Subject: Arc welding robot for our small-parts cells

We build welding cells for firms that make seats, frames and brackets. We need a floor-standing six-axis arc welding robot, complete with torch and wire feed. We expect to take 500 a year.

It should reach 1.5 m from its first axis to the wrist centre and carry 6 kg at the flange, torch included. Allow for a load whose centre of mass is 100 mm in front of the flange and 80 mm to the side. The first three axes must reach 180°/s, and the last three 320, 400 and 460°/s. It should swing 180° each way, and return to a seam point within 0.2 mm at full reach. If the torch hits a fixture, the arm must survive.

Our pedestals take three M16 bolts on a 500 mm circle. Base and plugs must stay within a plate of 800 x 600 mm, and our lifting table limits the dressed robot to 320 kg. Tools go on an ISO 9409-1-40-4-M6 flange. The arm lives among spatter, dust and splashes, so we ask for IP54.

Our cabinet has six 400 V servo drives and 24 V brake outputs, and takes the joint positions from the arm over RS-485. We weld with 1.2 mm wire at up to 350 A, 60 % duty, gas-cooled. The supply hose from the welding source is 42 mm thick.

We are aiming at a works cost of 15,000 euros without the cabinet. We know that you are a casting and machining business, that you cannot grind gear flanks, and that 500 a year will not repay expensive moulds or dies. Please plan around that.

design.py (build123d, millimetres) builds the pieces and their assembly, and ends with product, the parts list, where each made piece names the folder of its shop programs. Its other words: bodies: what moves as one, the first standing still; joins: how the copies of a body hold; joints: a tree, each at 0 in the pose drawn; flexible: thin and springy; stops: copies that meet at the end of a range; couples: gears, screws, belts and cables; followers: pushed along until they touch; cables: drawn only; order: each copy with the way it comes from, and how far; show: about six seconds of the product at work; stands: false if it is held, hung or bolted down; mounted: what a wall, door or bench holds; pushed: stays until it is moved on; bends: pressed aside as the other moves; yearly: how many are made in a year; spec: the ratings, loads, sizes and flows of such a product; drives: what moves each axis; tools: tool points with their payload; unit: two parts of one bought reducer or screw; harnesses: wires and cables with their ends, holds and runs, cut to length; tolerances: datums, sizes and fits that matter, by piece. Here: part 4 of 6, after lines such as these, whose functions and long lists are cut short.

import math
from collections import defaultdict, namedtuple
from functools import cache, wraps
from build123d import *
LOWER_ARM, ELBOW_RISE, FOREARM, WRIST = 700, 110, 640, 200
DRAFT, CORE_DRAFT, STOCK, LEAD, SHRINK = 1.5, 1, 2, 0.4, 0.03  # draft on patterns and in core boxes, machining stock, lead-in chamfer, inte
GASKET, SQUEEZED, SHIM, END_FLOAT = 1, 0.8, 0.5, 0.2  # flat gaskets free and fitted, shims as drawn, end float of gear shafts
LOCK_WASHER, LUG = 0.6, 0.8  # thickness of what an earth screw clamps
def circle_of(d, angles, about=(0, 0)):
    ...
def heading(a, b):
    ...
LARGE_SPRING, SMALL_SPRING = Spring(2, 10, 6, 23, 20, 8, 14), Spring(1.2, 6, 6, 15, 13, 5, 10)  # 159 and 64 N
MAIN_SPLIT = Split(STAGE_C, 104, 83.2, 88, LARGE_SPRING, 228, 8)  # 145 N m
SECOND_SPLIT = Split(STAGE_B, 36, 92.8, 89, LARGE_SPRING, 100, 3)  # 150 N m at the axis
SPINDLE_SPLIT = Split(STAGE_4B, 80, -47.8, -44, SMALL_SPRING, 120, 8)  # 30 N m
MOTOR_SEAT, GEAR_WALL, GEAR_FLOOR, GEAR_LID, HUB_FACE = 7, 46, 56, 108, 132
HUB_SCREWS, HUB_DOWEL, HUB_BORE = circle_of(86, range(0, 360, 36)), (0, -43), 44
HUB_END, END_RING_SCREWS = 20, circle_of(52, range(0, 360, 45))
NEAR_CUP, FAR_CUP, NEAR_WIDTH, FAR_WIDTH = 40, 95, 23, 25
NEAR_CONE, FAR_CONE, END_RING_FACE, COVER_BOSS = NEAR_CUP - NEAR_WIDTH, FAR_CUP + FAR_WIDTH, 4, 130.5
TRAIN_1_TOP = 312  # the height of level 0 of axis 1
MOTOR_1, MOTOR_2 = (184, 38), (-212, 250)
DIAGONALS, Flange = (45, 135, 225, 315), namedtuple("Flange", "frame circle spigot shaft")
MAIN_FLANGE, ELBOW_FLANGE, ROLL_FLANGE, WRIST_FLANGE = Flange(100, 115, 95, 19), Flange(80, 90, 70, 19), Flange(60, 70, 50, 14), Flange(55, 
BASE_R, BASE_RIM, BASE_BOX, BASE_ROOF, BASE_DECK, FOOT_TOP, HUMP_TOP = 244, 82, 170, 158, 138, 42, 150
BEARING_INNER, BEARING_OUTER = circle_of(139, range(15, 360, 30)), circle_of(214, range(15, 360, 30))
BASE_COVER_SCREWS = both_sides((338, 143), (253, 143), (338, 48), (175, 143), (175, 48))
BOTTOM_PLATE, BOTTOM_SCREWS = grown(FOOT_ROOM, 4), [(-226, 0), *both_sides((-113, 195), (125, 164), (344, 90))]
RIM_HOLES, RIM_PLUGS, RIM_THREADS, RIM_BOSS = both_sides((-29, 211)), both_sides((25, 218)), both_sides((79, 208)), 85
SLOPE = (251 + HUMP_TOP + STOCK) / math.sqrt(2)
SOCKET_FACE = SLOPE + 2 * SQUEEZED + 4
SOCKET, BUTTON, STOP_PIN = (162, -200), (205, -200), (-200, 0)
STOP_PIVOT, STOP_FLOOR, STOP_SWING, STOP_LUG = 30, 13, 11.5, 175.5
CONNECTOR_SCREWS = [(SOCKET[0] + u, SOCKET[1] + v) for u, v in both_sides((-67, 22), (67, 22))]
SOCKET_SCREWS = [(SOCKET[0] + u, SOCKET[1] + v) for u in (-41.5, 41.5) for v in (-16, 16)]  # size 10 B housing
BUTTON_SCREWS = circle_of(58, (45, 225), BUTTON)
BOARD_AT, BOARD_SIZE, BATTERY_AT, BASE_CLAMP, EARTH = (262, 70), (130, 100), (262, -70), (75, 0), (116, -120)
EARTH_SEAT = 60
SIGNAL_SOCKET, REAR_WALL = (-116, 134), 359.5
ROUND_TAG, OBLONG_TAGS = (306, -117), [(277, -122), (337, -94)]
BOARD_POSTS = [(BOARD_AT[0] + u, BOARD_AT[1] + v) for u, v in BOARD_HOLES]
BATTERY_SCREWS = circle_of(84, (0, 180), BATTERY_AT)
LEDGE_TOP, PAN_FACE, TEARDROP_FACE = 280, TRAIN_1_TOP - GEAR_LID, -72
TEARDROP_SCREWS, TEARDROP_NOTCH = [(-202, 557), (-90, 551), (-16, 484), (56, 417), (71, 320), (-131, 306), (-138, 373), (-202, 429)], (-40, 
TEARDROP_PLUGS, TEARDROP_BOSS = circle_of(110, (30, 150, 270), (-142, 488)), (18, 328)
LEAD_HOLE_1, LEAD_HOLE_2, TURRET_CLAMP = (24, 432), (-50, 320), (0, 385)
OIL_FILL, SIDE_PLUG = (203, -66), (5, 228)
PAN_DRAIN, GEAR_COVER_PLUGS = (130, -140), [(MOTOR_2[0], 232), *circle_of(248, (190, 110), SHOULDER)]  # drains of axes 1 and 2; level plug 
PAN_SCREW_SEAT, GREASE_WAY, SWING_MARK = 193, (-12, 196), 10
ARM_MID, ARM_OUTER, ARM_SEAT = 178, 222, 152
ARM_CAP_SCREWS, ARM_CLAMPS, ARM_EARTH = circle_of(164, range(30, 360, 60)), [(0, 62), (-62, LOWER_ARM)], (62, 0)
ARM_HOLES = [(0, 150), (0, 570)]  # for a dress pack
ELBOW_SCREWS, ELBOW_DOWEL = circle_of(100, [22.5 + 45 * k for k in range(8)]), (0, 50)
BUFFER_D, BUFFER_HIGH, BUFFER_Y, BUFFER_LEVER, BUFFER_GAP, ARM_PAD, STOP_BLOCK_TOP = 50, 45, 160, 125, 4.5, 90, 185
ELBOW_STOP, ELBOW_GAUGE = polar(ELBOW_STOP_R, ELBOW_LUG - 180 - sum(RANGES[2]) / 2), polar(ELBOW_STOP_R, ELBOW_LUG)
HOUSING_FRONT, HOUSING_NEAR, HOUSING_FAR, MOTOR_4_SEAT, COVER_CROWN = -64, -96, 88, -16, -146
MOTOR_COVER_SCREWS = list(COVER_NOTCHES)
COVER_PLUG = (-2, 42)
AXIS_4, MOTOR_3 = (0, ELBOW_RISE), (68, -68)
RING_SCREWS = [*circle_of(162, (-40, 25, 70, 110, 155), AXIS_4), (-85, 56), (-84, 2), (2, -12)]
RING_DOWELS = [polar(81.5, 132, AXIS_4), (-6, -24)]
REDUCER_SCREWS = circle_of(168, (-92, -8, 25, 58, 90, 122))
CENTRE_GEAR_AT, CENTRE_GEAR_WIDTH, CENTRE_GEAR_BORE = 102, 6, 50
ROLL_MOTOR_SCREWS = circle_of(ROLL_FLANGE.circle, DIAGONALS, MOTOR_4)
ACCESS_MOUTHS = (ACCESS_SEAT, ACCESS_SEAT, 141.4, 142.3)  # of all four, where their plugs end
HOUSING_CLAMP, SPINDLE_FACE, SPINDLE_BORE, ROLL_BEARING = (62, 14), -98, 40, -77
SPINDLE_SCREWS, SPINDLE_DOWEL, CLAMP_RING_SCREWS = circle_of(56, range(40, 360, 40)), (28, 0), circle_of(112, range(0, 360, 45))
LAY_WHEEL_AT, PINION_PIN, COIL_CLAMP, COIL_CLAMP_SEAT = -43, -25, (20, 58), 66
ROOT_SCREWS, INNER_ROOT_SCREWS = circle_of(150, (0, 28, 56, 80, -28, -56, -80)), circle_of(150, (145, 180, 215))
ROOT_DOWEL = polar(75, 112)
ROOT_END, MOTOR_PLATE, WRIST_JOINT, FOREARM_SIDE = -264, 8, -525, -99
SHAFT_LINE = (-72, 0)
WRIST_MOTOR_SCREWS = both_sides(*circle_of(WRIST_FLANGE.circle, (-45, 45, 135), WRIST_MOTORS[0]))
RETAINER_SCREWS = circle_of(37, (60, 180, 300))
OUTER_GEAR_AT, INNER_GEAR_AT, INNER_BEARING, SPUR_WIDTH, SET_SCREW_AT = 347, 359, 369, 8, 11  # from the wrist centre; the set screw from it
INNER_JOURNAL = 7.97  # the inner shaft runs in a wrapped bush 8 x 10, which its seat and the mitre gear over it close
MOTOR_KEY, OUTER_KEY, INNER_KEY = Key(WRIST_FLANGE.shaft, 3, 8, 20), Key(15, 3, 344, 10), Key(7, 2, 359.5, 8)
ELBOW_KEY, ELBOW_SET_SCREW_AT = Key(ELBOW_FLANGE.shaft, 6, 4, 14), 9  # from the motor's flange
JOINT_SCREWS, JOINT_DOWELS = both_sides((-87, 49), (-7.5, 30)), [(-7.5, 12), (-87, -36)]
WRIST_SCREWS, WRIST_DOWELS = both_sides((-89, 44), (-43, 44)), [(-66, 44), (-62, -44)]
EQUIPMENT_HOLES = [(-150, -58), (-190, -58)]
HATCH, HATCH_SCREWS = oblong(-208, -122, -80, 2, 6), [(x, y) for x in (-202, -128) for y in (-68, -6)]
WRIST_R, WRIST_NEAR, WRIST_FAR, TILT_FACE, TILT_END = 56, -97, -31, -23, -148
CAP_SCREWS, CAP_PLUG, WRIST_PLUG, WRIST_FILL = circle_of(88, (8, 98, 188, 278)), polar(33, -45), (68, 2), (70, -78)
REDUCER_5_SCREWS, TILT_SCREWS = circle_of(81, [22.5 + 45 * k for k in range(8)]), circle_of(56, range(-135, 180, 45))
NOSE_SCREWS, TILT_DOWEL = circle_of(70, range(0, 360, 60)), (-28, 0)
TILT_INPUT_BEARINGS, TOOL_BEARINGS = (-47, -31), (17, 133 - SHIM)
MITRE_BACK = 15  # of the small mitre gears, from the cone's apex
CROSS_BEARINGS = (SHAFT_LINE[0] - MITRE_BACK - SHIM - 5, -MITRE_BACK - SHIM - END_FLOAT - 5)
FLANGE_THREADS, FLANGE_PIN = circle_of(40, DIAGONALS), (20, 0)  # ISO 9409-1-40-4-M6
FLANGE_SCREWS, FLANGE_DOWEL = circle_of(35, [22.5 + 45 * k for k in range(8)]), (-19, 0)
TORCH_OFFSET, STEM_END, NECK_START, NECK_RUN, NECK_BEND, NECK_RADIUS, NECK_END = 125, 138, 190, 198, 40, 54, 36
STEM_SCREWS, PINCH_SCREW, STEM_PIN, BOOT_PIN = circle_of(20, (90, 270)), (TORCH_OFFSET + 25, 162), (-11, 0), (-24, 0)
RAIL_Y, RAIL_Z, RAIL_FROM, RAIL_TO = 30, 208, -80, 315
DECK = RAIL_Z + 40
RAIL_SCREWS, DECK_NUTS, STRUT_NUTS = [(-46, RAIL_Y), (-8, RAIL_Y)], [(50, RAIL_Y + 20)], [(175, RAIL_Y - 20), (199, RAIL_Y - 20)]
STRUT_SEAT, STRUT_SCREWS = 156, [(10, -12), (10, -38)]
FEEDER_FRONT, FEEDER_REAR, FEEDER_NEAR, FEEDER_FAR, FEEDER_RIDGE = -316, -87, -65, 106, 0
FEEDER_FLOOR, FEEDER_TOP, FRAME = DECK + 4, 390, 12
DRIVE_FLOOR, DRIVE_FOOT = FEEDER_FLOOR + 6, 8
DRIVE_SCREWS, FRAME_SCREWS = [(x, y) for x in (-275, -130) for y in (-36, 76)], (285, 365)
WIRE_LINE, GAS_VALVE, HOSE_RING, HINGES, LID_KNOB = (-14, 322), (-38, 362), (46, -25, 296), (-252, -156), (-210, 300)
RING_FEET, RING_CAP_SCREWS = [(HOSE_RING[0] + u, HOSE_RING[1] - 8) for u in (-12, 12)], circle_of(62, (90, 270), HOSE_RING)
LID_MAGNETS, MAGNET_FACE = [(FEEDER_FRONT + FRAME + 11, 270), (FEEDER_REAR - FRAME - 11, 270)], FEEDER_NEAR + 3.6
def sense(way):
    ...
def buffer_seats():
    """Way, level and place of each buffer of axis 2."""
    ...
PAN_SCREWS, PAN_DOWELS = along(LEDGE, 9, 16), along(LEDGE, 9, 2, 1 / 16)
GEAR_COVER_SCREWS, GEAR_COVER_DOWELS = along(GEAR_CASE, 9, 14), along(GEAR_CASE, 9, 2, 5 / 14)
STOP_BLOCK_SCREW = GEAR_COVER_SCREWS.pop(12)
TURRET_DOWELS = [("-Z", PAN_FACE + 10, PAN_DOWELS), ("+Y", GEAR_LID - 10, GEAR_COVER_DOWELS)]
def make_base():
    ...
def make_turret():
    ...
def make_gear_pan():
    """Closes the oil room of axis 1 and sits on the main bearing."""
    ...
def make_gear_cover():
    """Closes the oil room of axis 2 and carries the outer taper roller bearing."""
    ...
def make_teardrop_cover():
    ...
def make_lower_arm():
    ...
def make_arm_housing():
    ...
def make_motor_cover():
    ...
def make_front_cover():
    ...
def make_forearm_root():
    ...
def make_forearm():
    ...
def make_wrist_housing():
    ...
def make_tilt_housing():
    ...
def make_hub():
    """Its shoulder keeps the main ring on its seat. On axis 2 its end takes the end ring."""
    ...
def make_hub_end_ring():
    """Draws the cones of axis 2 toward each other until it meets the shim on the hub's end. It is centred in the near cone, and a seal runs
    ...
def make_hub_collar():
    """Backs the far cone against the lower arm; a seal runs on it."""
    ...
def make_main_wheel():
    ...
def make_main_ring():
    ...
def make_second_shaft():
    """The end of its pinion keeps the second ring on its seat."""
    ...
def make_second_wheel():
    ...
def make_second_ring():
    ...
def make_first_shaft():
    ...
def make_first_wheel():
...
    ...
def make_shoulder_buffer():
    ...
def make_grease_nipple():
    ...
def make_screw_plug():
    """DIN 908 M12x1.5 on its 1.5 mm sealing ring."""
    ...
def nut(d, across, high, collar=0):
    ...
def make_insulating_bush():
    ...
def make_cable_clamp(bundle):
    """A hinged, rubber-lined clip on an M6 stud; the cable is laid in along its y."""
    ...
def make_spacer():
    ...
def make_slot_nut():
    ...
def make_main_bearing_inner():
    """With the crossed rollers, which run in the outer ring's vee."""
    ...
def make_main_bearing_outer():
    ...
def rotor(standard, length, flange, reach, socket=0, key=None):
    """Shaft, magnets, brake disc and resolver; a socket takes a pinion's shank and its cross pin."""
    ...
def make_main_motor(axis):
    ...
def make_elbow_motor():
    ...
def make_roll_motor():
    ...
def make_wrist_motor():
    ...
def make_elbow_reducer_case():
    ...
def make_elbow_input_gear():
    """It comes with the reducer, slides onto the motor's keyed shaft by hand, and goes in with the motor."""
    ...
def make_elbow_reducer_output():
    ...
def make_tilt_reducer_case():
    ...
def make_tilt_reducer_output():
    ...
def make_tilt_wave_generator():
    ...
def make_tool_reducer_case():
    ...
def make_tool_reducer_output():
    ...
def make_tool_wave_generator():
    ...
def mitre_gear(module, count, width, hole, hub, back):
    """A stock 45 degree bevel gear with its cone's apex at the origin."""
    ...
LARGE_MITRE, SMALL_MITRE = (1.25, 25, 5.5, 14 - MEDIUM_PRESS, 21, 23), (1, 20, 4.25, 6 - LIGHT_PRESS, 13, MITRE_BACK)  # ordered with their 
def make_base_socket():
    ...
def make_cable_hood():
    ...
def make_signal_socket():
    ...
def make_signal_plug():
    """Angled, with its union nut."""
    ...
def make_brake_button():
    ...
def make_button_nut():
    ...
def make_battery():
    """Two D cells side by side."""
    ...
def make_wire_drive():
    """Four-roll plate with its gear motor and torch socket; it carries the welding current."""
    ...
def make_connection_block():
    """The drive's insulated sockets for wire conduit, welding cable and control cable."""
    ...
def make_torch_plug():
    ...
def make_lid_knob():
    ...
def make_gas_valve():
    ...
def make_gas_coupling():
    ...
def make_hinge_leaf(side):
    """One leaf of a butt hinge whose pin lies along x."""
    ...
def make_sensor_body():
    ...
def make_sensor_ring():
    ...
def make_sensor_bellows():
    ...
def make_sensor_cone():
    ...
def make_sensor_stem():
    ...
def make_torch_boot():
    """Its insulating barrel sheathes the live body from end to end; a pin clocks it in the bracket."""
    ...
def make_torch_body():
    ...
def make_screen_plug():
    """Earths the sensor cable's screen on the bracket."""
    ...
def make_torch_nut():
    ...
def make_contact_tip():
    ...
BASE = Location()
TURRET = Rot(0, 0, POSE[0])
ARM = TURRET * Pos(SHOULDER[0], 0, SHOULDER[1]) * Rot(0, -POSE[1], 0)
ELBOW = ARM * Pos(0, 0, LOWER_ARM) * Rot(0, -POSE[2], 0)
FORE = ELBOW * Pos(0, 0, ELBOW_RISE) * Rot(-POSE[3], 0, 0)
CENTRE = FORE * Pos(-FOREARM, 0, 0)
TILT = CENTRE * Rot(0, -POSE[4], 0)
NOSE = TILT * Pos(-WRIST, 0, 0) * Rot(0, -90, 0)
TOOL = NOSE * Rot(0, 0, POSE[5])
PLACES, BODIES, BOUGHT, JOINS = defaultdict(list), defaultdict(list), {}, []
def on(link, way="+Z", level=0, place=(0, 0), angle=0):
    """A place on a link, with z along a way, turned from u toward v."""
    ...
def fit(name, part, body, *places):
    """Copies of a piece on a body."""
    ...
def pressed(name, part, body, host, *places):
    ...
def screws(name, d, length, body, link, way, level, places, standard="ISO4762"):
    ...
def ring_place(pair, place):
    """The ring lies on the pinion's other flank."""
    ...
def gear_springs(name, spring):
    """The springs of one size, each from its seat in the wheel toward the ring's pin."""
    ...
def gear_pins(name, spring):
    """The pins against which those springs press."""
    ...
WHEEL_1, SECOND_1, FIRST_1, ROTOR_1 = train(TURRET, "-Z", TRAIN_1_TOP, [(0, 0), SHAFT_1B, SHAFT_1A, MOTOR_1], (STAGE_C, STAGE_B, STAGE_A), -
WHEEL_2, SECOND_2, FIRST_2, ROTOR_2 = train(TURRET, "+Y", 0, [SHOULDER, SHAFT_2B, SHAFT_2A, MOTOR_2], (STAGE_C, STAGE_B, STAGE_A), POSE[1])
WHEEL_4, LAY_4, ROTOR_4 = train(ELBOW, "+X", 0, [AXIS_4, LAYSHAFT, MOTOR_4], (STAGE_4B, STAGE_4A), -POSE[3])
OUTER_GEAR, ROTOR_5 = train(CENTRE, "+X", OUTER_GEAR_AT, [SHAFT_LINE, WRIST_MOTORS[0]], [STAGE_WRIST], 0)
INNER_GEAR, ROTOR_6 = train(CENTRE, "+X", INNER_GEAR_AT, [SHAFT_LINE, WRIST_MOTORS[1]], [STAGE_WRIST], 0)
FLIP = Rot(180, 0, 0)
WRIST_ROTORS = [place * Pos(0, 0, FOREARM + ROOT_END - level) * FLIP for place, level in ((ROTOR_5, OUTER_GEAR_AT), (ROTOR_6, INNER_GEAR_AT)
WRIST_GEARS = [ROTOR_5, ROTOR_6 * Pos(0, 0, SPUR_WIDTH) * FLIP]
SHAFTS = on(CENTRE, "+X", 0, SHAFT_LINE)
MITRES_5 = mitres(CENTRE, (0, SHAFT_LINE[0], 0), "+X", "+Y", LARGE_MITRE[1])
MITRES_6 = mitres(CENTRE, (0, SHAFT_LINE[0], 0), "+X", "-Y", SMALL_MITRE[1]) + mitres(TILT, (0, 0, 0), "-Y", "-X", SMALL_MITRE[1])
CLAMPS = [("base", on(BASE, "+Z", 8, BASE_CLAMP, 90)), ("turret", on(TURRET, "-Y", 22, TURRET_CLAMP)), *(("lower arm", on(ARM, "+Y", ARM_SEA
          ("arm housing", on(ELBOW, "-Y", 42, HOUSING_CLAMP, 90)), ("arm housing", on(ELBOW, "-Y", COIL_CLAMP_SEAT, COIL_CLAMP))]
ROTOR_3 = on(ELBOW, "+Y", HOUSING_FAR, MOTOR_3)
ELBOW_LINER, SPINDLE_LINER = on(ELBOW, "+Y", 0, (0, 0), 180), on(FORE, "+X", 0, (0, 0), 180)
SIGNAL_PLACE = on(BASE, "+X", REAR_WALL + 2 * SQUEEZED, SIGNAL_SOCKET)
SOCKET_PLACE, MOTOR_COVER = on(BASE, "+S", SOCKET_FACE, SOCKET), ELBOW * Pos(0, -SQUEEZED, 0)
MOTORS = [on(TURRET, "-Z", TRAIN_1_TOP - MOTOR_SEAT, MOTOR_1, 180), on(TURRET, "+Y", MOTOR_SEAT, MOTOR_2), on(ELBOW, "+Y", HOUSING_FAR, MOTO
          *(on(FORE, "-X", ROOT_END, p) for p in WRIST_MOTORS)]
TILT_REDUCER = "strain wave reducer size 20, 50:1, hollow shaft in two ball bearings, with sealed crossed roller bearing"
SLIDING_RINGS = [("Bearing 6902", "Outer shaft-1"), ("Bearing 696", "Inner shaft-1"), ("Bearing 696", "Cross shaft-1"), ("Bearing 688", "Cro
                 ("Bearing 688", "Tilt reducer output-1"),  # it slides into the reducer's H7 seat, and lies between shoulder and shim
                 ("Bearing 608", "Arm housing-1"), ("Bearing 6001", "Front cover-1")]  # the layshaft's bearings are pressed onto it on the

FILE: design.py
# Bearings: catalogue name, sizes, grams; and for each its place, shaft and body, housing and body
BEARINGS = {
    "Bearing NJ202": ("cylindrical roller bearing NJ202, 15 x 35 x 11", (15, 35, 11), 48, [
        (FIRST_1 * Pos(0, 0, 44), "First shaft-1", "first shaft 1", "Turret-1", "turret"), (FIRST_1 * Pos(0, 0, 109), "First shaft-1", "first shaft 1", "Gear pan-1", "turret"),
        (FIRST_2 * Pos(0, 0, 44), "First shaft-2", "first shaft 2", "Turret-1", "turret"), (FIRST_2 * Pos(0, 0, 109), "First shaft-2", "first shaft 2", "Gear cover-1", "turret")]),
    "Bearing NJ205": ("cylindrical roller bearing NJ205, 25 x 52 x 15", (25, 52, 15), 140, [
        (SECOND_1 * Pos(0, 0, 40), "Second shaft-1", "second shaft 1", "Turret-1", "turret"), (SECOND_1 * Pos(0, 0, 109), "Second shaft-1", "second shaft 1", "Gear pan-1", "turret"),
        (SECOND_2 * Pos(0, 0, 40), "Second shaft-2", "second shaft 2", "Turret-1", "turret"), (SECOND_2 * Pos(0, 0, 109), "Second shaft-2", "second shaft 2", "Gear cover-1", "turret")]),
    "Bearing 6202": ("BEARING 6202", (15, 35, 11), 0, [(SHAFTS * Pos(0, 0, 30), "Outer shaft-1", "outer shaft", "Wrist housing-1", "forearm")]),
    "Bearing 32012": ("taper roller bearing 32012, 60 x 95 x 23", (60, 95, 23), 600, [(WHEEL_2 * Pos(0, 0, NEAR_CONE), "Hub-2", "lower arm", "Turret-1", "turret")]),
    "Bearing 32922": ("taper roller bearing 32922, 110 x 150 x 25", (110, 150, 25), 1250, [(WHEEL_2 * Pos(0, 0, FAR_CUP), "Hub-2", "lower arm", "Gear cover-1", "turret")]),
    "Bearing RB7013": ("crossed roller bearing RB7013, preloaded, 70 x 100 x 13", (70, 100, 13), 350, [(WHEEL_4 * Pos(0, 0, ROLL_BEARING), "Spindle wheel-1", "forearm", "Front cover-1", "arm housing")]),
    "Bearing 6001": ("BEARING 6001", (12, 28, 8), 0, [(LAY_4 * Pos(0, 0, -73), "Layshaft-1", "layshaft", "Front cover-1", "arm housing")]),
    "Bearing 608": ("BEARING 608", (8, 22, 7), 0, [(LAY_4 * Pos(0, 0, -33), "Layshaft-1", "layshaft", "Arm housing-1", "arm housing")]),
    "Bearing 6902": ("BEARING 6902", (15, 28, 7), 0, [(SHAFTS * Pos(0, 0, 336), "Outer shaft-1", "outer shaft", "Forearm-1", "forearm")]),
    "Bearing 696": ("BEARING 696", (6, 15, 5), 0, [
        (SHAFTS * Pos(0, 0, 369), "Inner shaft-1", "inner shaft", "Motor plate-1", "forearm"), (on(CENTRE, "+Y", CROSS_BEARINGS[0]), "Cross shaft-1", "cross shaft", "Wrist cap-1", "forearm")]),
    "Bearing 688": ("BEARING 688", (8, 16, 5), 0, [(on(CENTRE, "+Y", CROSS_BEARINGS[1]), "Cross shaft-1", "cross shaft", "Tilt reducer output-1", "tilt")]),
    "Bearing 638": ("deep groove ball bearing 638, 8 x 28 x 9", (8, 28, 9), 28, [(on(TILT, "-X", -z), "Tool shaft-1", "tool shaft", "Tilt housing-1", "tilt") for z in TOOL_BEARINGS]),
    "Bearing 6802": (TILT_REDUCER, (15, 24, 5), 7, [  # the reducer's own
        (on(CENTRE, "+Y", y), "Tilt wave generator-1", "wave generator", *seat) for y, seat in zip(TILT_INPUT_BEARINGS, (("Tilt reducer case-1", "forearm"), ("Tilt reducer output-1", "tilt")))]),
}


def rings(name, side):
    """The inner or outer rings of all bearings of one size."""
    bought, sizes, grams, seats = BEARINGS[name]
    ring, k = (inner_ring, 1) if side == "inner" else (outer_ring, 3)
    BOUGHT[f"{name} {side} ring"] = {"bought": bought, **({"grams": grams * k / 4, "material": "bearing steel 100Cr6", "finish": "steel"} if grams else {})}
    part = ring(*sizes)
    JOINS.extend([f"{name} {side} ring-{n}", seat[k], "press"] for n, seat in enumerate(seats, 1) if (name, seat[k]) not in SLIDING_RINGS)
    return [copy for seat in seats for copy in fit(f"{name} {side} ring", part, seat[k + 1], seat[0])]


if __name__ == "__main__":
    assembly = Compound(children=[
        *fit("Base", make_base(), "base", BASE),  # Base
        *fit("Base cover gasket", make_base_cover_gasket(), "base", Pos(0, 0, BASE_BOX)),  # Base cover gasket
        *fit("Base cover", make_base_cover(), "base", Pos(0, 0, BASE_BOX + SQUEEZED)),  # Base cover
        *screws("Base cover screw", 8, 16, "base", BASE, "+Z", BASE_BOX + SQUEEZED + 3, BASE_COVER_SCREWS, "ISO7380"),  # Base cover screw
        *fit("Round tag", make_round_tag(), "base", Pos(*ROUND_TAG, BASE_BOX + SQUEEZED + 3)),  # Round tag
        *fit("Oblong tag", make_oblong_tag(), "base", *(Pos(*p, BASE_BOX + SQUEEZED + 3) for p in OBLONG_TAGS)),  # Oblong tag
        *fit("Bottom plate", make_bottom_plate(), "base", Pos(0, 0, 4)),  # Bottom plate
        *screws("Bottom screw", 6, 12, "base", BASE, "-Z", 4, BOTTOM_SCREWS, "ISO7380"),  # Bottom screw
        *pressed("Blanking plug", make_blanking_plug(), "base", "Base-1", *(Pos(*p, RIM_BOSS) for p in RIM_PLUGS)),  # Blanking plug
        *screws("Sealing screw", 8, 6, "base", BASE, "+Z", 73, RIM_HOLES, "ISO4026"),  # Sealing screw
        *fit("Earth washer", sleeve(5.3, 10, LOCK_WASHER, 0), "base", on(BASE, "-Z", EARTH_SEAT, EARTH)),  # Earth washer
        *screws("Earth screw", 5, 12, "base", BASE, "-Z", EARTH_SEAT - LOCK_WASHER - LUG, [EARTH], "ISO7380"),  # Earth screw
        *fit("Connector gasket", make_connector_gasket(), "base", on(BASE, "+S", SLOPE)),  # Connector gasket
        *fit("Connector plate", make_connector_plate(), "base", on(BASE, "+S", SLOPE + 2 * SQUEEZED)),  # Connector plate
        *screws("Connector plate screw", 6, 14, "base", BASE, "+S", SOCKET_FACE, CONNECTOR_SCREWS, "ISO7380"),  # Connector plate screw
        *fit("Base socket", make_base_socket(), "base", SOCKET_PLACE),  # Base socket
        *screws("Socket screw", 4, 8, "base", BASE, "+S", SOCKET_FACE + 4, SOCKET_SCREWS, "ISO7380"),  # Socket screw
        *fit("Cable hood", make_cable_hood(), "base", SOCKET_PLACE),  # Cable hood
        *fit("Signal socket seal", sleeve(16, 24, 2, 0), "base", on(BASE, "+X", REAR_WALL - 0.2, SIGNAL_SOCKET)),  # Signal socket seal
        *fit("Signal socket", make_signal_socket(), "base", SIGNAL_PLACE),  # Signal socket
        *fit("Signal plug", make_signal_plug(), "base", SIGNAL_PLACE),  # Signal plug
        *fit("Button plate", make_button_plate(), "base", Pos(0, 0, HUMP_TOP)),  # Button plate
        *screws("Button plate screw", 4, 10, "base", BASE, "+Z", HUMP_TOP + 3, BUTTON_SCREWS, "ISO7380"),  # Button plate screw
        *fit("Brake button", make_brake_button(), "base", Pos(*BUTTON, HUMP_TOP + 3)),  # Brake button
        *fit("Button nut", make_button_nut(), "base", Pos(*BUTTON, HUMP_TOP + 3)),  # Button nut
        *fit("Stop pin cushion", sleeve(0, 22, 6.3), "base", Pos(*STOP_PIN, STOP_FLOOR)),  # Stop pin cushion
        *fit("Swing stop pin", make_swing_stop_pin(), "stop pin", Pos(*STOP_PIN, STOP_PIVOT)),  # Swing stop pin
        *pressed("Pivot pin", dowel(10, 50), "base", "Base-1", on(BASE, "-X", STOP_PIN[0] + 25, (0, STOP_PIVOT))),  # Pivot pin
        *pressed("Main bearing seal", lip_seal(240, 252, 7), "base", "Base-1", Pos(0, 0, 173)),  # Main bearing seal
        *fit("Spacer", make_spacer(), "base", *(Pos(*p, 8) for p in BOARD_POSTS)),  # Spacer
        *fit("Measurement board", make_measurement_board(), "base", Pos(*BOARD_AT, 18)),  # Measurement board
        *screws("Board screw", 3, 6, "base", BASE, "+Z", 19.6, BOARD_POSTS, "ISO7380"),  # Board screw
        *fit("Battery", make_battery(), "base", Pos(*BATTERY_AT, 8)),  # Battery
        *screws("Battery screw", 4, 8, "base", BASE, "+Z", 12, BATTERY_SCREWS, "ISO7380"),  # Battery screw
        *[copy for body, place in CLAMPS[:2] for copy in fit("Large cable clamp", make_cable_clamp(18), body, place)],  # Large cable clamp
        *[copy for body, place in CLAMPS[2:5] for copy in fit("Cable clamp", make_cable_clamp(14), body, place)],  # Cable clamp
        *fit("Small cable clamp", make_cable_clamp(10), *CLAMPS[5]),  # Small cable clamp
        *fit("Clamp nut", nut(6, 10, 3), "base", on(BASE, "-Z", 4, BASE_CLAMP)),  # Clamp nut
        *fit("Main bearing inner", make_main_bearing_inner(), "base", Pos(0, 0, 156)),  # Main bearing inner
        *screws("Inner ring screw", 8, 35, "base", BASE, "-Z", BASE_DECK, BEARING_INNER),  # Inner ring screw
        *fit("Main bearing outer", make_main_bearing_outer(), "turret", on(TURRET, "+Z", 156)),  # Main bearing outer
        *screws("Outer ring screw", 8, 30, "turret", TURRET, "-Z", 164.5, BEARING_OUTER),  # Outer ring screw
        *fit("Hub", make_hub(), "base", WHEEL_1),  # Hub
        *fit("Hub", make_hub(), "lower arm", WHEEL_2),  # Hub
        *pressed("Main wheel", make_main_wheel(), "base", "Hub-1", WHEEL_1),  # Main wheel
        *pressed("Main wheel", make_main_wheel(), "lower arm", "Hub-2", WHEEL_2),  # Main wheel
        *fit("Main ring", make_main_ring(), "base", ring_place(MAIN_SPLIT, WHEEL_1)),  # Main ring
        *fit("Main ring", make_main_ring(), "lower arm", ring_place(MAIN_SPLIT, WHEEL_2)),  # Main ring
        *gear_springs("Large gear spring", LARGE_SPRING),  # Large gear spring
        *gear_pins("Large ring pin", LARGE_SPRING),  # Large ring pin
        *screws("Base hub screw", 10, 100, "base", BASE, "-Z", BASE_DECK, HUB_SCREWS),  # Base hub screw
        *pressed("Hub dowel", dowel(8, 20), "base", "Base-1", Pos(*HUB_DOWEL, 170)),  # Hub dowel
        *pressed("Hub dowel", dowel(8, 20), "lower arm", "Lower arm-1", on(ARM, "-Y", HUB_FACE + 10, HUB_DOWEL), on(ARM * Pos(0, 0, LOWER_ARM), "-Y", HUB_FACE + 10, ELBOW_DOWEL)),  # Hub dowel
        *pressed("Hub liner", make_hub_liner(), "base", "Hub-1", WHEEL_1),  # Hub liner
        *pressed("Hub liner", make_hub_liner(), "lower arm", "Hub-2", WHEEL_2),  # Hub liner
        *fit("Turret", make_turret(), "turret", TURRET),  # Turret
        *fit("Gear pan", make_gear_pan(), "turret", TURRET),  # Gear pan
        *screws("Pan screw", 8, 25, "turret", TURRET, "-Z", PAN_SCREW_SEAT, PAN_SCREWS),  # Pan screw
        *fit("Grease nipple", make_grease_nipple(), "turret", on(TURRET, "+Y", 157.7, GREASE_WAY)),  # Grease nipple
        *fit("Gear cover", make_gear_cover(), "turret", TURRET),  # Gear cover
        *screws("Gear cover screw", 8, 25, "turret", TURRET, "+Y", 117, GEAR_COVER_SCREWS),  # Gear cover screw
        *screws("Stop block screw", 8, 90, "turret", TURRET, "+Y", STOP_BLOCK_TOP - 3, [STOP_BLOCK_SCREW]),  # Stop block screw
        *pressed("Large dowel", dowel(8, 20), "turret", "Turret-1", *(on(TURRET, way, level, b) for way, level, (_, b) in TURRET_DOWELS)),  # Large dowel
        *pressed("Large diamond pin", diamond_pin(8, 20), "turret", "Turret-1", *(on(TURRET, way, level, a, heading(a, b)) for way, level, (a, b) in TURRET_DOWELS)),  # Large diamond pin
        *fit("Teardrop cover", make_teardrop_cover(), "turret", TURRET),  # Teardrop cover
        *screws("Teardrop screw", 8, 25, "turret", TURRET, "-Y", TEARDROP_FACE - 11, TEARDROP_SCREWS, "ISO7380"),  # Teardrop screw
        *screws("Teardrop notch screw", 8, 20, "turret", TURRET, "-Y", TEARDROP_FACE - 9, [TEARDROP_NOTCH], "ISO7380"),  # Teardrop notch screw
        *screws("Teardrop boss screw", 6, 12, "turret", TURRET, "-Y", TEARDROP_FACE - 26, [TEARDROP_BOSS], "ISO7380"),  # Teardrop boss screw
        *fit("Screw plug", make_screw_plug(), "turret", *(on(TURRET, "-Y", TEARDROP_FACE - 16, p) for p in TEARDROP_PLUGS)),  # Screw plug
        *fit("Screw plug", make_screw_plug(), "arm housing", on(MOTOR_COVER, "-Y", COVER_CROWN - 3, COVER_PLUG)),  # Screw plug
        *fit("Oil plug", make_screw_plug(), "turret", on(TURRET, "-Y", -195, SIDE_PLUG), on(TURRET, "-Z", 190, PAN_DRAIN), *(on(TURRET, "+Y", 120, p) for p in GEAR_COVER_PLUGS[:2])),  # Oil plug
        *fit("Breather plug", make_screw_plug(), "turret", on(TURRET, "+Z", TRAIN_1_TOP - MOTOR_SEAT + STOCK, OIL_FILL), on(TURRET, "+Y", 120, GEAR_COVER_PLUGS[2])),  # Breather plug
        *pressed("Long grommet", sleeve(7.5, 20.4, 24), "turret", "Turret-1", on(TURRET, "+X", 46, LEAD_HOLE_1)),  # Long grommet
        *pressed("Short grommet", sleeve(8.5, 18.4, 10), "turret", "Turret-1", on(TURRET, "-X", -137, LEAD_HOLE_2)),  # Short grommet
        *fit("Shoulder shim", make_shoulder_shim(), "lower arm", WHEEL_2 * Pos(0, 0, HUB_END - SHIM)),  # Shoulder shim
        *fit("Hub end ring", make_hub_end_ring(), "lower arm", WHEEL_2),  # Hub end ring
        *screws("End ring screw", 4, 25, "lower arm", WHEEL_2, "-Z", END_RING_FACE, END_RING_SCREWS),  # End ring screw
        *pressed("Hub collar", make_hub_collar(), "lower arm", "Hub-2", WHEEL_2),  # Hub collar
        *pressed("Small hub seal", lip_seal(60, 80, 8), "turret", "Turret-1", WHEEL_1 * Pos(0, 0, 22)),  # Small hub seal
        *pressed("Large hub seal", lip_seal(110, 130, 8), "turret", "Gear pan-1", WHEEL_1 * Pos(0, 0, 122) * FLIP),  # Large hub seal
        *pressed("End ring seal", lip_seal(80, 100, 10), "turret", "Turret-1", WHEEL_2 * Pos(0, 0, NEAR_CONE - 11)),  # End ring seal
        *pressed("Collar seal", lip_seal(130, 150, 10), "turret", "Gear cover-1", WHEEL_2 * Pos(0, 0, COVER_BOSS) * FLIP),  # Collar seal
        *fit("Second shaft", make_second_shaft(), "second shaft 1", SECOND_1),  # Second shaft
        *fit("Second shaft", make_second_shaft(), "second shaft 2", SECOND_2),  # Second shaft
        *pressed("Second wheel", make_second_wheel(), "second shaft 1", "Second shaft-1", SECOND_1),  # Second wheel
        *pressed("Second wheel", make_second_wheel(), "second shaft 2", "Second shaft-2", SECOND_2),  # Second wheel
        *fit("Second ring", make_second_ring(), "second shaft 1", ring_place(SECOND_SPLIT, SECOND_1)),  # Second ring
        *fit("Second ring", make_second_ring(), "second shaft 2", ring_place(SECOND_SPLIT, SECOND_2)),  # Second ring
        *fit("First shaft", make_first_shaft(), "first shaft 1", FIRST_1),  # First shaft
        *fit("First shaft", make_first_shaft(), "first shaft 2", FIRST_2),  # First shaft
        *pressed("First wheel", make_first_wheel(), "first shaft 1", "First shaft-1", FIRST_1),  # First wheel
        *pressed("First wheel", make_first_wheel(), "first shaft 2", "First shaft-2", FIRST_2),  # First wheel
        *fit("Swing motor", make_main_motor(1), "turret", MOTORS[0]),  # Swing motor
        *fit("Swing rotor", rotor(MAIN_FLANGE, 128, 12, 31), "rotor 1", ROTOR_1 * Pos(0, 0, MOTOR_SEAT)),  # Swing rotor
        *fit("Shoulder motor", make_main_motor(2), "turret", MOTORS[1]),  # Shoulder motor
        *fit("Shoulder rotor", rotor(MAIN_FLANGE, 128, 12, 31), "rotor 2", ROTOR_2 * Pos(0, 0, MOTOR_SEAT)),  # Shoulder rotor
        *pressed("Motor seal", lip_seal(MAIN_FLANGE.shaft, 35, 7), "turret", "Swing motor-1", MOTORS[0] * Pos(0, 0, -4)),  # Motor seal
        *pressed("Motor seal", lip_seal(MAIN_FLANGE.shaft, 35, 7), "turret", "Shoulder motor-1", MOTORS[1] * Pos(0, 0, -4)),  # Motor seal
        *pressed("Motor pinion", make_motor_pinion(), "rotor 1", "Swing rotor-1", ROTOR_1),  # Motor pinion
        *pressed("Motor pinion", make_motor_pinion(), "rotor 2", "Shoulder rotor-1", ROTOR_2),  # Motor pinion
        *screws("Swing motor screw", 8, 25, "turret", TURRET, "+Z", TRAIN_1_TOP - MOTOR_SEAT + 12, circle_of(MAIN_FLANGE.circle, DIAGONALS, MOTOR_1)),  # Swing motor screw
        *screws("Shoulder motor screw", 8, 25, "turret", TURRET, "-Y", MOTOR_SEAT - 12, circle_of(MAIN_FLANGE.circle, DIAGONALS, MOTOR_2)),  # Shoulder motor screw
        *fit("Shoulder buffer", make_shoulder_buffer(), "turret", *(on(TURRET, *seat) for seat in buffer_seats())),  # Shoulder buffer
        *pressed("Elbow stop pin", make_elbow_stop_pin(), "arm housing", "Arm housing-1", on(ELBOW, "+Y", HOUSING_FAR, ELBOW_STOP)),  # Elbow stop pin
        *pressed("Elbow buffer", sleeve(19.4, 40, 20), "arm housing", "Elbow stop pin-1", on(ELBOW, "+Y", HOUSING_FAR + 22, ELBOW_STOP)),  # Elbow buffer
        *fit("Lower arm", make_lower_arm(), "lower arm", ARM),  # Lower arm
        *screws("Shoulder hub screw", 10, 80, "lower arm", ARM, "+Y", ARM_SEAT, HUB_SCREWS),  # Shoulder hub screw
        *screws("Elbow screw", 8, 35, "lower arm", ARM * Pos(0, 0, LOWER_ARM), "+Y", ARM_SEAT, ELBOW_SCREWS),  # Elbow screw
        *fit("Earth washer", sleeve(5.3, 10, LOCK_WASHER, 0), "lower arm", on(ARM, "+Y", ARM_SEAT, ARM_EARTH)),  # Earth washer
        *screws("Earth screw", 5, 12, "lower arm", ARM, "+Y", ARM_SEAT + LOCK_WASHER + LUG, [ARM_EARTH], "ISO7380"),  # Earth screw
        *screws("Sealing screw", 8, 6, "lower arm", ARM, "+Y", 212, ARM_HOLES, "ISO4026"),  # Sealing screw
        *screws("Sealing screw", 8, 6, "lower arm", ARM, "-Y", 141, ARM_HOLES, "ISO4026"),  # Sealing screw
        *fit("Arm cap", make_arm_cap(), "lower arm", *(on(ARM, "+Y", ARM_OUTER, (0, z)) for z in (0, LOWER_ARM))),  # Arm cap
        *screws("Arm cap screw", 5, 10, "lower arm", ARM, "+Y", ARM_OUTER + 3, [(u, v + z) for z in (0, LOWER_ARM) for u, v in ARM_CAP_SCREWS], "ISO7380"),  # Arm cap screw
        *fit("Elbow reducer output", make_elbow_reducer_output(), "lower arm", ARM * Pos(0, 0, LOWER_ARM)),  # Elbow reducer output
        *pressed("Elbow liner", make_elbow_liner(), "arm housing", "Elbow reducer case-1", ELBOW_LINER),  # Elbow liner
        *fit("Elbow reducer case", make_elbow_reducer_case(), "arm housing", ELBOW),  # Elbow reducer case
        *fit("Elbow motor", make_elbow_motor(), "arm housing", MOTORS[2]),  # Elbow motor
        *fit("Elbow rotor", rotor(ELBOW_FLANGE, 165, 10, 19, key=ELBOW_KEY), "rotor 3", ROTOR_3),  # Elbow rotor
        *pressed("Motor seal", lip_seal(ELBOW_FLANGE.shaft, 35, 7), "arm housing", "Elbow motor-1", MOTORS[2] * Pos(0, 0, -4)),  # Motor seal
        *pressed("Elbow motor key", parallel_key(ELBOW_KEY), "rotor 3", "Elbow rotor-1", ROTOR_3),  # Elbow motor key

        *fit("Elbow input gear", make_elbow_input_gear(), "rotor 3", ROTOR_3),  # Elbow input gear
        *screws("Input gear set screw", 5, 8, "rotor 3", ROTOR_3, "+X", 20, [(0, ELBOW_SET_SCREW_AT)], "ISO4026"),  # Input gear set screw
        *fit("Elbow centre gear", sleeve(CENTRE_GEAR_BORE, 135, CENTRE_GEAR_WIDTH), "centre gear", on(ELBOW, "+Y", CENTRE_GEAR_AT)),  # Elbow centre gear
        *screws("Elbow motor screw", 6, 20, "arm housing", ELBOW, "-Y", HOUSING_FAR - 10, circle_of(ELBOW_FLANGE.circle, DIAGONALS, MOTOR_3)),  # Elbow motor screw
        *screws("Reducer screw", 8, 30, "arm housing", ELBOW, "+Y", 107, REDUCER_SCREWS),  # Reducer screw
        *fit("Arm housing", make_arm_housing(), "arm housing", ELBOW),  # Arm housing
        *fit("Motor cover gasket", make_motor_cover_gasket(), "arm housing", on(ELBOW, "-Y", HOUSING_NEAR)),  # Motor cover gasket
        *fit("Motor cover", make_motor_cover(), "arm housing", MOTOR_COVER),  # Motor cover
        *screws("Motor cover screw", 6, 25, "arm housing", MOTOR_COVER, "-Y", -111, MOTOR_COVER_SCREWS),  # Motor cover screw
        *fit("Front cover", make_front_cover(), "arm housing", ELBOW),  # Front cover
        *screws("Front cover screw", 5, 25, "arm housing", ELBOW, "-X", -79, RING_SCREWS),  # Front cover screw
        *pressed("Dowel", dowel(5, 16), "arm housing", "Arm housing-1", on(ELBOW, "-X", HOUSING_FRONT + 8, RING_DOWELS[1])),  # Dowel
        *pressed("Diamond pin", diamond_pin(5, 16), "arm housing", "Arm housing-1", on(ELBOW, "-X", HOUSING_FRONT + 8, RING_DOWELS[0], heading(*RING_DOWELS))),  # Diamond pin
        *pressed("Dowel", dowel(5, 16), "forearm", "Wrist housing-1", *(on(FORE, "+X", WRIST_JOINT - 8, p) for p in WRIST_DOWELS)),  # Dowel
        *fit("Roll motor", make_roll_motor(), "arm housing", MOTORS[3]),  # Roll motor
        *fit("Roll rotor", rotor(ROLL_FLANGE, 94, 10, 14, 8), "rotor 4", ROTOR_4 * Pos(0, 0, MOTOR_4_SEAT) * FLIP),  # Roll rotor
        *screws("Roll motor screw", 5, 20, "arm housing", ELBOW, "+X", MOTOR_4_SEAT + 10, ROLL_MOTOR_SCREWS),  # Roll motor screw
        *pressed("Access plug", sleeve(0, 11, 8), "arm housing", "Arm housing-1", *(on(ELBOW, "+X", x - 8, p) for x, p in zip(ACCESS_MOUTHS, ROLL_MOTOR_SCREWS))),  # Access plug
        *fit("Roll pinion", make_roll_pinion(), "rotor 4", ROTOR_4),  # Roll pinion
        *pressed("Pinion pin", open_ring(1.8, 3, 14, 0.3), "rotor 4", "Roll rotor-1", on(ROTOR_4, "+X", -7, (0, PINION_PIN))),  # Pinion pin
        *fit("Layshaft", make_layshaft(), "layshaft", LAY_4),  # Layshaft
        *pressed("Lay wheel", make_lay_wheel(), "layshaft", "Layshaft-1", LAY_4),  # Lay wheel
        *fit("Spindle", make_spindle(), "forearm", WHEEL_4),  # Spindle
        *fit("Spindle wheel", make_spindle_wheel(), "forearm", WHEEL_4),  # Spindle wheel
        *fit("Spindle ring", make_spindle_ring(), "forearm", ring_place(SPINDLE_SPLIT, WHEEL_4)),  # Spindle ring
        *gear_springs("Small gear spring", SMALL_SPRING),  # Small gear spring
        *gear_pins("Small ring pin", SMALL_SPRING),  # Small ring pin
        *fit("Snap ring", open_ring(77.4, 83, 2, 4), "forearm", WHEEL_4 * Pos(0, 0, SPINDLE_SPLIT.back)),  # Snap ring
        *screws("Spindle screw", 6, 35, "forearm", FORE, "-X", SPINDLE_FACE + 7, SPINDLE_SCREWS),  # Spindle screw
        *pressed("Dowel", dowel(5, 16), "forearm", "Spindle wheel-1", on(FORE, "-X", ROLL_BEARING + 15, SPINDLE_DOWEL)),  # Dowel
        *pressed("Dowel", dowel(5, 16), "forearm", "Spindle-1", on(FORE, "-X", SPINDLE_FACE + 8, ROOT_DOWEL)),  # Dowel
        *pressed("Spindle liner", make_spindle_liner(), "forearm", "Spindle wheel-1", SPINDLE_LINER),  # Spindle liner
        *pressed("Spindle seal", lip_seal(80, 92, 6), "arm housing", "Front cover-1", WHEEL_4 * Pos(0, 0, -84)),  # Spindle seal
        *pressed("Spindle seal", lip_seal(80, 92, 6), "arm housing", "Arm housing-1", WHEEL_4 * Pos(0, 0, -16) * FLIP),  # Spindle seal
        *fit("Clamp ring", make_clamp_ring(), "arm housing", on(ELBOW, "+X", HOUSING_FRONT, AXIS_4)),  # Clamp ring
        *screws("Clamp ring screw", 5, 16, "arm housing", on(ELBOW, "+X", HOUSING_FRONT, AXIS_4), "+Z", 4, CLAMP_RING_SCREWS, "ISO7380"),  # Clamp ring screw
        *fit("Forearm root", make_forearm_root(), "forearm", FORE),  # Forearm root
        *screws("Root screw", 8, 25, "forearm", FORE, "-X", -114, ROOT_SCREWS),  # Root screw
        *screws("Inner root screw", 8, 20, "forearm", FORE, "-X", -108, INNER_ROOT_SCREWS),  # Inner root screw
        *screws("Sealing screw", 8, 6, "forearm", FORE, "+Z", 64, EQUIPMENT_HOLES, "ISO4026"),  # Sealing screw
        *pressed("Long dowel", dowel(5, 24), "forearm", "Forearm root-1", *(on(FORE, "-X", ROOT_END + 8, p) for p in JOINT_DOWELS)),  # Long dowel
        *fit("Motor plate", make_motor_plate(), "forearm", FORE),  # Motor plate
        *fit("Wrist motor", make_wrist_motor(), "forearm", *MOTORS[4:]),  # Wrist motor
        *fit("Wrist rotor", rotor(WRIST_FLANGE, 98, 6, 29, key=MOTOR_KEY), "rotor 5", WRIST_ROTORS[0]),  # Wrist rotor
        *fit("Wrist rotor", rotor(WRIST_FLANGE, 98, 6, 29, key=MOTOR_KEY), "rotor 6", WRIST_ROTORS[1]),  # Wrist rotor
        *pressed("Motor key", parallel_key(MOTOR_KEY), "rotor 5", "Wrist rotor-1", WRIST_ROTORS[0]),  # Motor key
        *pressed("Motor key", parallel_key(MOTOR_KEY), "rotor 6", "Wrist rotor-2", WRIST_ROTORS[1]),  # Motor key
        *screws("Wrist motor screw", 4, 12, "forearm", FORE, "+X", ROOT_END + 6, WRIST_MOTOR_SCREWS),  # Wrist motor screw
        *fit("Wrist gear", make_wrist_gear(), "rotor 5", WRIST_GEARS[0]),  # Wrist gear
        *fit("Wrist gear", make_wrist_gear(), "rotor 6", WRIST_GEARS[1]),  # Wrist gear
        *screws("Gear set screw", 3, 4, "rotor 5", WRIST_GEARS[0], "+X", 9.7, [(0, SET_SCREW_AT)], "ISO4026"),  # Gear set screw
        *screws("Gear set screw", 3, 4, "rotor 6", WRIST_GEARS[1], "+X", 9.7, [(0, SET_SCREW_AT)], "ISO4026"),  # Gear set screw
        *fit("Inner shaft gear", make_inner_shaft_gear(), "inner shaft", INNER_GEAR),  # Inner shaft gear
        *pressed("Inner shaft key", parallel_key(INNER_KEY), "inner shaft", "Inner shaft-1", SHAFTS),  # Inner shaft key
        *fit("Outer shaft gear", make_outer_shaft_gear(), "outer shaft", OUTER_GEAR),  # Outer shaft gear
        *pressed("Outer shaft key", parallel_key(OUTER_KEY), "outer shaft", "Outer shaft-1", SHAFTS),  # Outer shaft key
        *fit("Circlip", open_ring(14.3, 18.7, 1, 2), "outer shaft", OUTER_GEAR * Pos(0, 0, SPUR_WIDTH)),  # Circlip
        *fit("Outer shaft", make_outer_shaft(), "outer shaft", SHAFTS),  # Outer shaft
        *pressed("Shaft bush", sleeve(8.04, 10 + SHRINK, 8), "outer shaft", "Outer shaft-1", SHAFTS * Pos(0, 0, 16)),  # Shaft bush
        *pressed("Shaft seal", lip_seal(17, 35, 7), "forearm", "Wrist housing-1", SHAFTS * Pos(0, 0, 113) * FLIP),  # Shaft seal
        *pressed("Inner shaft seal", lip_seal(INNER_JOURNAL, 12.1, 3), "outer shaft", "Outer shaft-1", OUTER_GEAR * Pos(0, 0, SPUR_WIDTH + 3) * FLIP),  # Inner shaft seal
        *fit("Shaft shim", sleeve(15.1, 21, SHIM, 0), "outer shaft", SHAFTS * Pos(0, 0, 336 - SHIM)),  # Shaft shim
        *fit("Bearing retainer", make_bearing_retainer(), "forearm", on(FORE, "+X", -297, SHAFT_LINE)),  # Bearing retainer
        *screws("Retainer screw", 3, 6, "forearm", on(FORE, "+X", -297, SHAFT_LINE), "+Z", 1, RETAINER_SCREWS, "ISO7380"),  # Retainer screw
        *fit("Inner shaft", make_inner_shaft(), "inner shaft", SHAFTS),  # Inner shaft
        *fit("Forearm", make_forearm(), "forearm", FORE),  # Forearm
        *screws("Forearm screw", 6, 30, "forearm", FORE, "-X", -282, JOINT_SCREWS),  # Forearm screw
        *pressed("Root grommet", sleeve(10, 52.2, 11), "forearm", "Forearm root-1", on(FORE, "+X", -110)),  # Root grommet
        *fit("Hatch", make_hatch(), "forearm", on(FORE, "+Z", -68)),  # Hatch
        *screws("Hatch screw", 4, 10, "forearm", FORE, "-Z", -68, HATCH_SCREWS, "ISO7380"),  # Hatch screw
        *fit("Wrist housing", make_wrist_housing(), "forearm", CENTRE),  # Wrist housing
        *screws("Wrist screw", 6, 35, "forearm", FORE, "+X", -502, WRIST_SCREWS),  # Wrist screw
        *screws("Oil screw", 6, 10, "forearm", CENTRE, "-Y", -100, [WRIST_PLUG], "ISO7380"),  # Oil screw
        *screws("Oil screw", 6, 10, "forearm", CENTRE, "+Z", 50, [WRIST_FILL], "ISO7380"),  # Oil screw
        *fit("Wrist cap", make_wrist_cap(), "forearm", on(CENTRE, "-Y", WRIST_NEAR)),  # Wrist cap
        *screws("Wrist cap screw", 4, 10, "forearm", CENTRE, "-Y", WRIST_NEAR - 4, CAP_SCREWS, "ISO7380"),  # Wrist cap screw
        *screws("Puller hole screw", 4, 5, "forearm", CENTRE, "-Y", WRIST_NEAR - 5.5, [CAP_PLUG], "ISO7380"),  # Puller hole screw
        *pressed("Large mitre gear", mitre_gear(*LARGE_MITRE), "outer shaft", "Outer shaft-1", MITRES_5[0]),  # Large mitre gear
        *pressed("Large mitre gear", mitre_gear(*LARGE_MITRE), "wave generator", "Tilt wave generator-1", MITRES_5[1]),  # Large mitre gear
        *pressed("Small mitre gear", mitre_gear(*SMALL_MITRE), "inner shaft", "Inner shaft-1", MITRES_6[0]),  # Small mitre gear
        *pressed("Small mitre gear", mitre_gear(*SMALL_MITRE), "cross shaft", "Cross shaft-1", *MITRES_6[1:3]),  # Small mitre gear
        *pressed("Small mitre gear", mitre_gear(*SMALL_MITRE), "tool shaft", "Tool shaft-1", MITRES_6[3]),  # Small mitre gear
        *fit("Cross shaft", make_cross_shaft(), "cross shaft", on(CENTRE, "+Y")),  # Cross shaft
        *fit("Mitre shim", sleeve(6.05, 12, SHIM, 0), "inner shaft", SHAFTS * Pos(0, 0, INNER_BEARING - SHIM)),  # Mitre shim
        *fit("Mitre shim", sleeve(6.05, 12, SHIM, 0), "cross shaft", *(place * Pos(0, 0, MITRE_BACK) for place in MITRES_6[1:3])),  # Mitre shim
        *fit("Tilt reducer case", make_tilt_reducer_case(), "forearm", CENTRE),  # Tilt reducer case
        *fit("Tilt wave generator", make_tilt_wave_generator(), "wave generator", on(CENTRE, "+Y")),  # Tilt wave generator
        *fit("Tilt reducer output", make_tilt_reducer_output(), "tilt", TILT),  # Tilt reducer output
        *screws("Tilt reducer screw", 4, 25, "forearm", CENTRE, "+Y", WRIST_FAR, REDUCER_5_SCREWS),  # Tilt reducer screw
        *pressed("Short dowel", dowel(5, 12), "tilt", "Tilt housing-1", on(TILT, "-Y", TILT_FACE + 6, TILT_DOWEL)),  # Short dowel
        *fit("Tilt housing", make_tilt_housing(), "tilt", TILT),  # Tilt housing
        *screws("Tilt screw", 4, 20, "tilt", TILT, "+Y", -11, TILT_SCREWS),  # Tilt screw
        *fit("Bearing sleeve", make_bearing_sleeve(), "tilt", on(TILT, "-X")),  # Bearing sleeve
        *fit("Tool shaft shim", make_tool_shaft_shim(), "tilt", *(on(TILT, "-X", -z) for z in (TOOL_BEARINGS[0] - SHIM, TOOL_BEARINGS[1] + 9))),  # Tool shaft shim
        *fit("Tool shaft", make_tool_shaft(), "tool shaft", on(TILT, "-X")),  # Tool shaft
        *fit("Tool wave generator", make_tool_wave_generator(), "tool shaft", on(TILT, "-X")),  # Tool wave generator
        *fit("Tool reducer case", make_tool_reducer_case(), "tilt", NOSE),  # Tool reducer case
        *fit("Tool reducer output", make_tool_reducer_output(), "flange", TOOL),  # Tool reducer output
        *fit("Nose", make_nose(), "tilt", NOSE),  # Nose
        *pressed("Flange seal", lip_seal(50, 58, 4), "tilt", "Nose-1", NOSE * Pos(0, 0, -10) * FLIP),  # Flange seal
        *screws("Nose screw", 4, 30, "tilt", NOSE, "+Z", -30, NOSE_SCREWS),  # Nose screw
        *fit("Tool flange", make_tool_flange(), "flange", TOOL),  # Tool flange
        *pressed("Diamond pin", diamond_pin(5, 16), "flange", "Tool flange-1", on(TOOL, "-Z", -6, FLANGE_DOWEL)),  # Diamond pin
        *screws("Flange screw", 4, 16, "flange", TOOL, "+Z", -4.5, FLANGE_SCREWS),  # Flange screw
        *pressed("Flange pin", dowel(6, 16), "flange", "Tool flange-1", on(TOOL, "+Z", -9, FLANGE_PIN)),  # Flange pin
        *fit("Adapter", make_adapter(), "flange", TOOL),  # Adapter
        *screws("Adapter screw", 6, 20, "flange", TOOL, "+Z", 8, FLANGE_THREADS),  # Adapter screw
        *fit("Sensor body", make_sensor_body(), "flange", TOOL),  # Sensor body
        *[copy for way in ("+X", "-X", "+Y", "-Y") for copy in screws("Sensor screw", 5, 12, "flange", TOOL, way, 41 * sense(way), [(0, 14)], "ISO7380")],  # Sensor screw
        *fit("Sensor ring", make_sensor_ring(), "flange", TOOL),  # Sensor ring
        *fit("Sensor bellows", make_sensor_bellows(), "flange", TOOL),  # Sensor bellows
        *fit("Sensor cone", make_sensor_cone(), "flange", TOOL),  # Sensor cone
        *fit("Sensor stem", make_sensor_stem(), "flange", TOOL),  # Sensor stem
        *fit("Torch bracket", make_torch_bracket(), "flange", TOOL),  # Torch bracket
        *screws("Bracket screw", 6, 30, "flange", TOOL, "+Z", 158, STEM_SCREWS),  # Bracket screw
        *screws("Pinch screw", 5, 20, "flange", TOOL, "-Y", -8, [PINCH_SCREW]),  # Pinch screw
        *fit("Torch boot", make_torch_boot(), "flange", TOOL * Pos(TORCH_OFFSET, 0, 0)),  # Torch boot
        *fit("Torch body", make_torch_body(), "flange", TOOL * Pos(TORCH_OFFSET, 0, 0)),  # Torch body
        *fit("Thread ring", sleeve(31, 35.97, 26), "flange", TOOL * Pos(TORCH_OFFSET, 0, 180)),  # Thread ring
        *fit("Screen plug", make_screen_plug(), "flange", on(TOOL, "-Z", 148, SCREEN_PLUG)),  # Screen plug
        *fit("Torch nut", make_torch_nut(), "flange", TOOL * Pos(TORCH_OFFSET, 0, 0)),  # Torch nut
        *fit("Torch neck", make_torch_neck(), "flange", TOOL),  # Torch neck
        *fit("Neck insulation", make_neck_insulation(), "flange", TOOL),  # Neck insulation
        *fit("Neck conductor", make_neck_conductor(), "flange", TOOL),  # Neck conductor
        *fit("Tip holder", make_tip_holder(), "flange", TOOL * NECK_TIP),  # Tip holder
        *fit("Contact tip", make_contact_tip(), "flange", TOOL * NECK_TIP * Pos(0, 0, 36)),  # Contact tip
        *fit("Neck liner", make_neck_liner(), "flange", TOOL),  # Neck liner
        *fit("Nozzle insulator", make_nozzle_insulator(), "flange", TOOL * NECK_TIP),  # Nozzle insulator
        *fit("Gas nozzle", make_gas_nozzle(), "flange", TOOL * NECK_TIP),  # Gas nozzle
        *fit("Rail", make_rail(), "arm housing", ELBOW * Pos(0, RAIL_Y, RAIL_Z + 20)),  # Rail
        *fit("Slot nut", make_slot_nut(), "arm housing", *(on(ELBOW, "+Z", DECK, p) for p in DECK_NUTS), *(on(ELBOW, "-Z", RAIL_Z, p) for p in STRUT_NUTS)),  # Slot nut
        *fit("Feeder plate", make_feeder_plate(), "arm housing", ELBOW),  # Feeder plate
        *screws("Rail screw", 8, 60, "arm housing", ELBOW, "+Z", DECK + 4, RAIL_SCREWS),  # Rail screw
        *screws("Feeder plate screw", 8, 14, "arm housing", ELBOW, "+Z", DECK + 4, DECK_NUTS, "ISO7380"),  # Feeder plate screw
        *fit("Strut", make_strut(), "arm housing", ELBOW),  # Strut
        *screws("Strut head screw", 8, 14, "arm housing", ELBOW, "-Z", RAIL_Z - 3, STRUT_NUTS, "ISO7380"),  # Strut head screw
        *screws("Strut foot screw", 8, 14, "arm housing", ELBOW, "+X", STRUT_SEAT + 3, STRUT_SCREWS, "ISO7380"),  # Strut foot screw
        *fit("Insulating plate", make_insulating_plate(), "arm housing", ELBOW * Pos(0, 0, FEEDER_FLOOR + 2)),  # Insulating plate
        *fit("Feeder case", make_feeder_case(), "arm housing", ELBOW),  # Feeder case
        *fit("Wire drive", make_wire_drive(), "arm housing", ELBOW),  # Wire drive
        *fit("Connection block", make_connection_block(), "arm housing", ELBOW),  # Connection block
        *fit("Insulating bush", make_insulating_bush(), "arm housing", *(on(ELBOW, "+Z", DRIVE_FLOOR + DRIVE_FOOT, p) for p in DRIVE_SCREWS)),  # Insulating bush
        *fit("Wire drive nut", nut(5, 8, 4.7, 1.5), "arm housing", *(on(ELBOW, "+Z", DRIVE_FLOOR + DRIVE_FOOT + 3, p) for p in DRIVE_SCREWS)),  # Wire drive nut
        *screws("Wire drive screw", 5, 30, "arm housing", ELBOW, "-Z", DECK, DRIVE_SCREWS),  # Wire drive screw
        *fit("Front frame", make_front_frame(), "arm housing", ELBOW),  # Front frame
        *fit("Rear frame", make_rear_frame(), "arm housing", ELBOW),  # Rear frame
        *screws("Frame screw", 4.2, 13, "arm housing", ELBOW, "+Y", FEEDER_FAR, [(x, z) for x in (FEEDER_FRONT + FRAME / 2, FEEDER_REAR - FRAME / 2) for z in FRAME_SCREWS], "TAPPING"),  # Frame screw
        *fit("Torch plug", make_torch_plug(), "arm housing", on(ELBOW, "-X", FEEDER_FRONT - 2, WIRE_LINE)),  # Torch plug
        *fit("Gas valve", make_gas_valve(), "arm housing", on(ELBOW, "+X", FEEDER_REAR - FRAME + 3, GAS_VALVE)),  # Gas valve
        *fit("Gas coupling", make_gas_coupling(), "arm housing", on(ELBOW, "+X", FEEDER_REAR - FRAME + 3, GAS_VALVE)),  # Gas coupling
        *fit("Fixed hinge leaf", make_hinge_leaf(1), "arm housing", *(ELBOW * Pos(x, *HINGE_LINE) for x in HINGES)),  # Fixed hinge leaf
        *fit("Lid hinge leaf", make_hinge_leaf(-1), "lid", *(ELBOW * Pos(x, *HINGE_LINE) for x in HINGES)),  # Lid hinge leaf
        *fit("Feeder lid", make_feeder_lid(), "lid", ELBOW),  # Feeder lid
        *fit("Lid magnet", sleeve(0, 12, 4, 0.17), "arm housing", *(on(ELBOW, "+Y", MAGNET_FACE, p) for p in LID_MAGNETS)),  # Lid magnet
        *fit("Strike washer", sleeve(6.4, 12, 1.6, 0), "lid", *(on(ELBOW, "-Y", MAGNET_FACE, p) for p in LID_MAGNETS)),  # Strike washer
        *fit("Lid knob", make_lid_knob(), "lid", on(ELBOW, "-Y", FEEDER_NEAR, LID_KNOB)),  # Lid knob
        *screws("Knob screw", 4, 8, "lid", ELBOW, "+Y", FEEDER_NEAR + 2, [LID_KNOB], "ISO7380"),  # Knob screw
        *screws("Case hinge screw", 3, 5, "arm housing", ELBOW, "-Z", FEEDER_TOP - 2, CASE_HINGE_SCREWS, "ISO7380"),  # Case hinge screw
        *screws("Lid hinge screw", 3, 5, "lid", ELBOW, "-Z", FEEDER_TOP - 2, LID_HINGE_SCREWS, "ISO7380"),  # Lid hinge screw
        *fit("Hose ring", make_hose_ring(), "arm housing", ELBOW),  # Hose ring
        *screws("Hose ring screw", 4.8, 16, "arm housing", ELBOW, "-Z", DECK, RING_FEET, "TAPPING"),  # Hose ring screw
        *fit("Hose ring cap", make_hose_ring_cap(), "arm housing", ELBOW),  # Hose ring cap
        *screws("Ring cap screw", 4.8, 16, "arm housing", ELBOW, "+Z", HOSE_RING[2] + 5, RING_CAP_SCREWS, "TAPPING"),  # Ring cap screw
        *rings("Bearing 6202", "inner"),  # Bearing 6202 inner ring
        *rings("Bearing 6202", "outer"),  # Bearing 6202 outer ring
        *rings("Bearing NJ202", "inner"),  # Bearing NJ202 inner ring
        *rings("Bearing NJ202", "outer"),  # Bearing NJ202 outer ring
        *rings("Bearing NJ205", "inner"),  # Bearing NJ205 inner ring
        *rings("Bearing NJ205", "outer"),  # Bearing NJ205 outer ring
        *rings("Bearing 32012", "inner"),  # Bearing 32012 inner ring
        *rings("Bearing 32012", "outer"),  # Bearing 32012 outer ring
        *rings("Bearing 32922", "inner"),  # Bearing 32922 inner ring
        *rings("Bearing 32922", "outer"),  # Bearing 32922 outer ring
        *rings("Bearing RB7013", "inner"),  # Bearing RB7013 inner ring
        *rings("Bearing RB7013", "outer"),  # Bearing RB7013 outer ring
        *rings("Bearing 6001", "inner"),  # Bearing 6001 inner ring
        *rings("Bearing 6001", "outer"),  # Bearing 6001 outer ring
        *rings("Bearing 608", "inner"),  # Bearing 608 inner ring
        *rings("Bearing 608", "outer"),  # Bearing 608 outer ring
        *rings("Bearing 6902", "inner"),  # Bearing 6902 inner ring
        *rings("Bearing 6902", "outer"),  # Bearing 6902 outer ring
        *rings("Bearing 696", "inner"),  # Bearing 696 inner ring
        *rings("Bearing 696", "outer"),  # Bearing 696 outer ring
        *rings("Bearing 688", "inner"),  # Bearing 688 inner ring
        *rings("Bearing 688", "outer"),  # Bearing 688 outer ring
        *rings("Bearing 638", "inner"),  # Bearing 638 inner ring
        *rings("Bearing 638", "outer"),  # Bearing 638 outer ring
        *rings("Bearing 6802", "inner"),  # Bearing 6802 inner ring
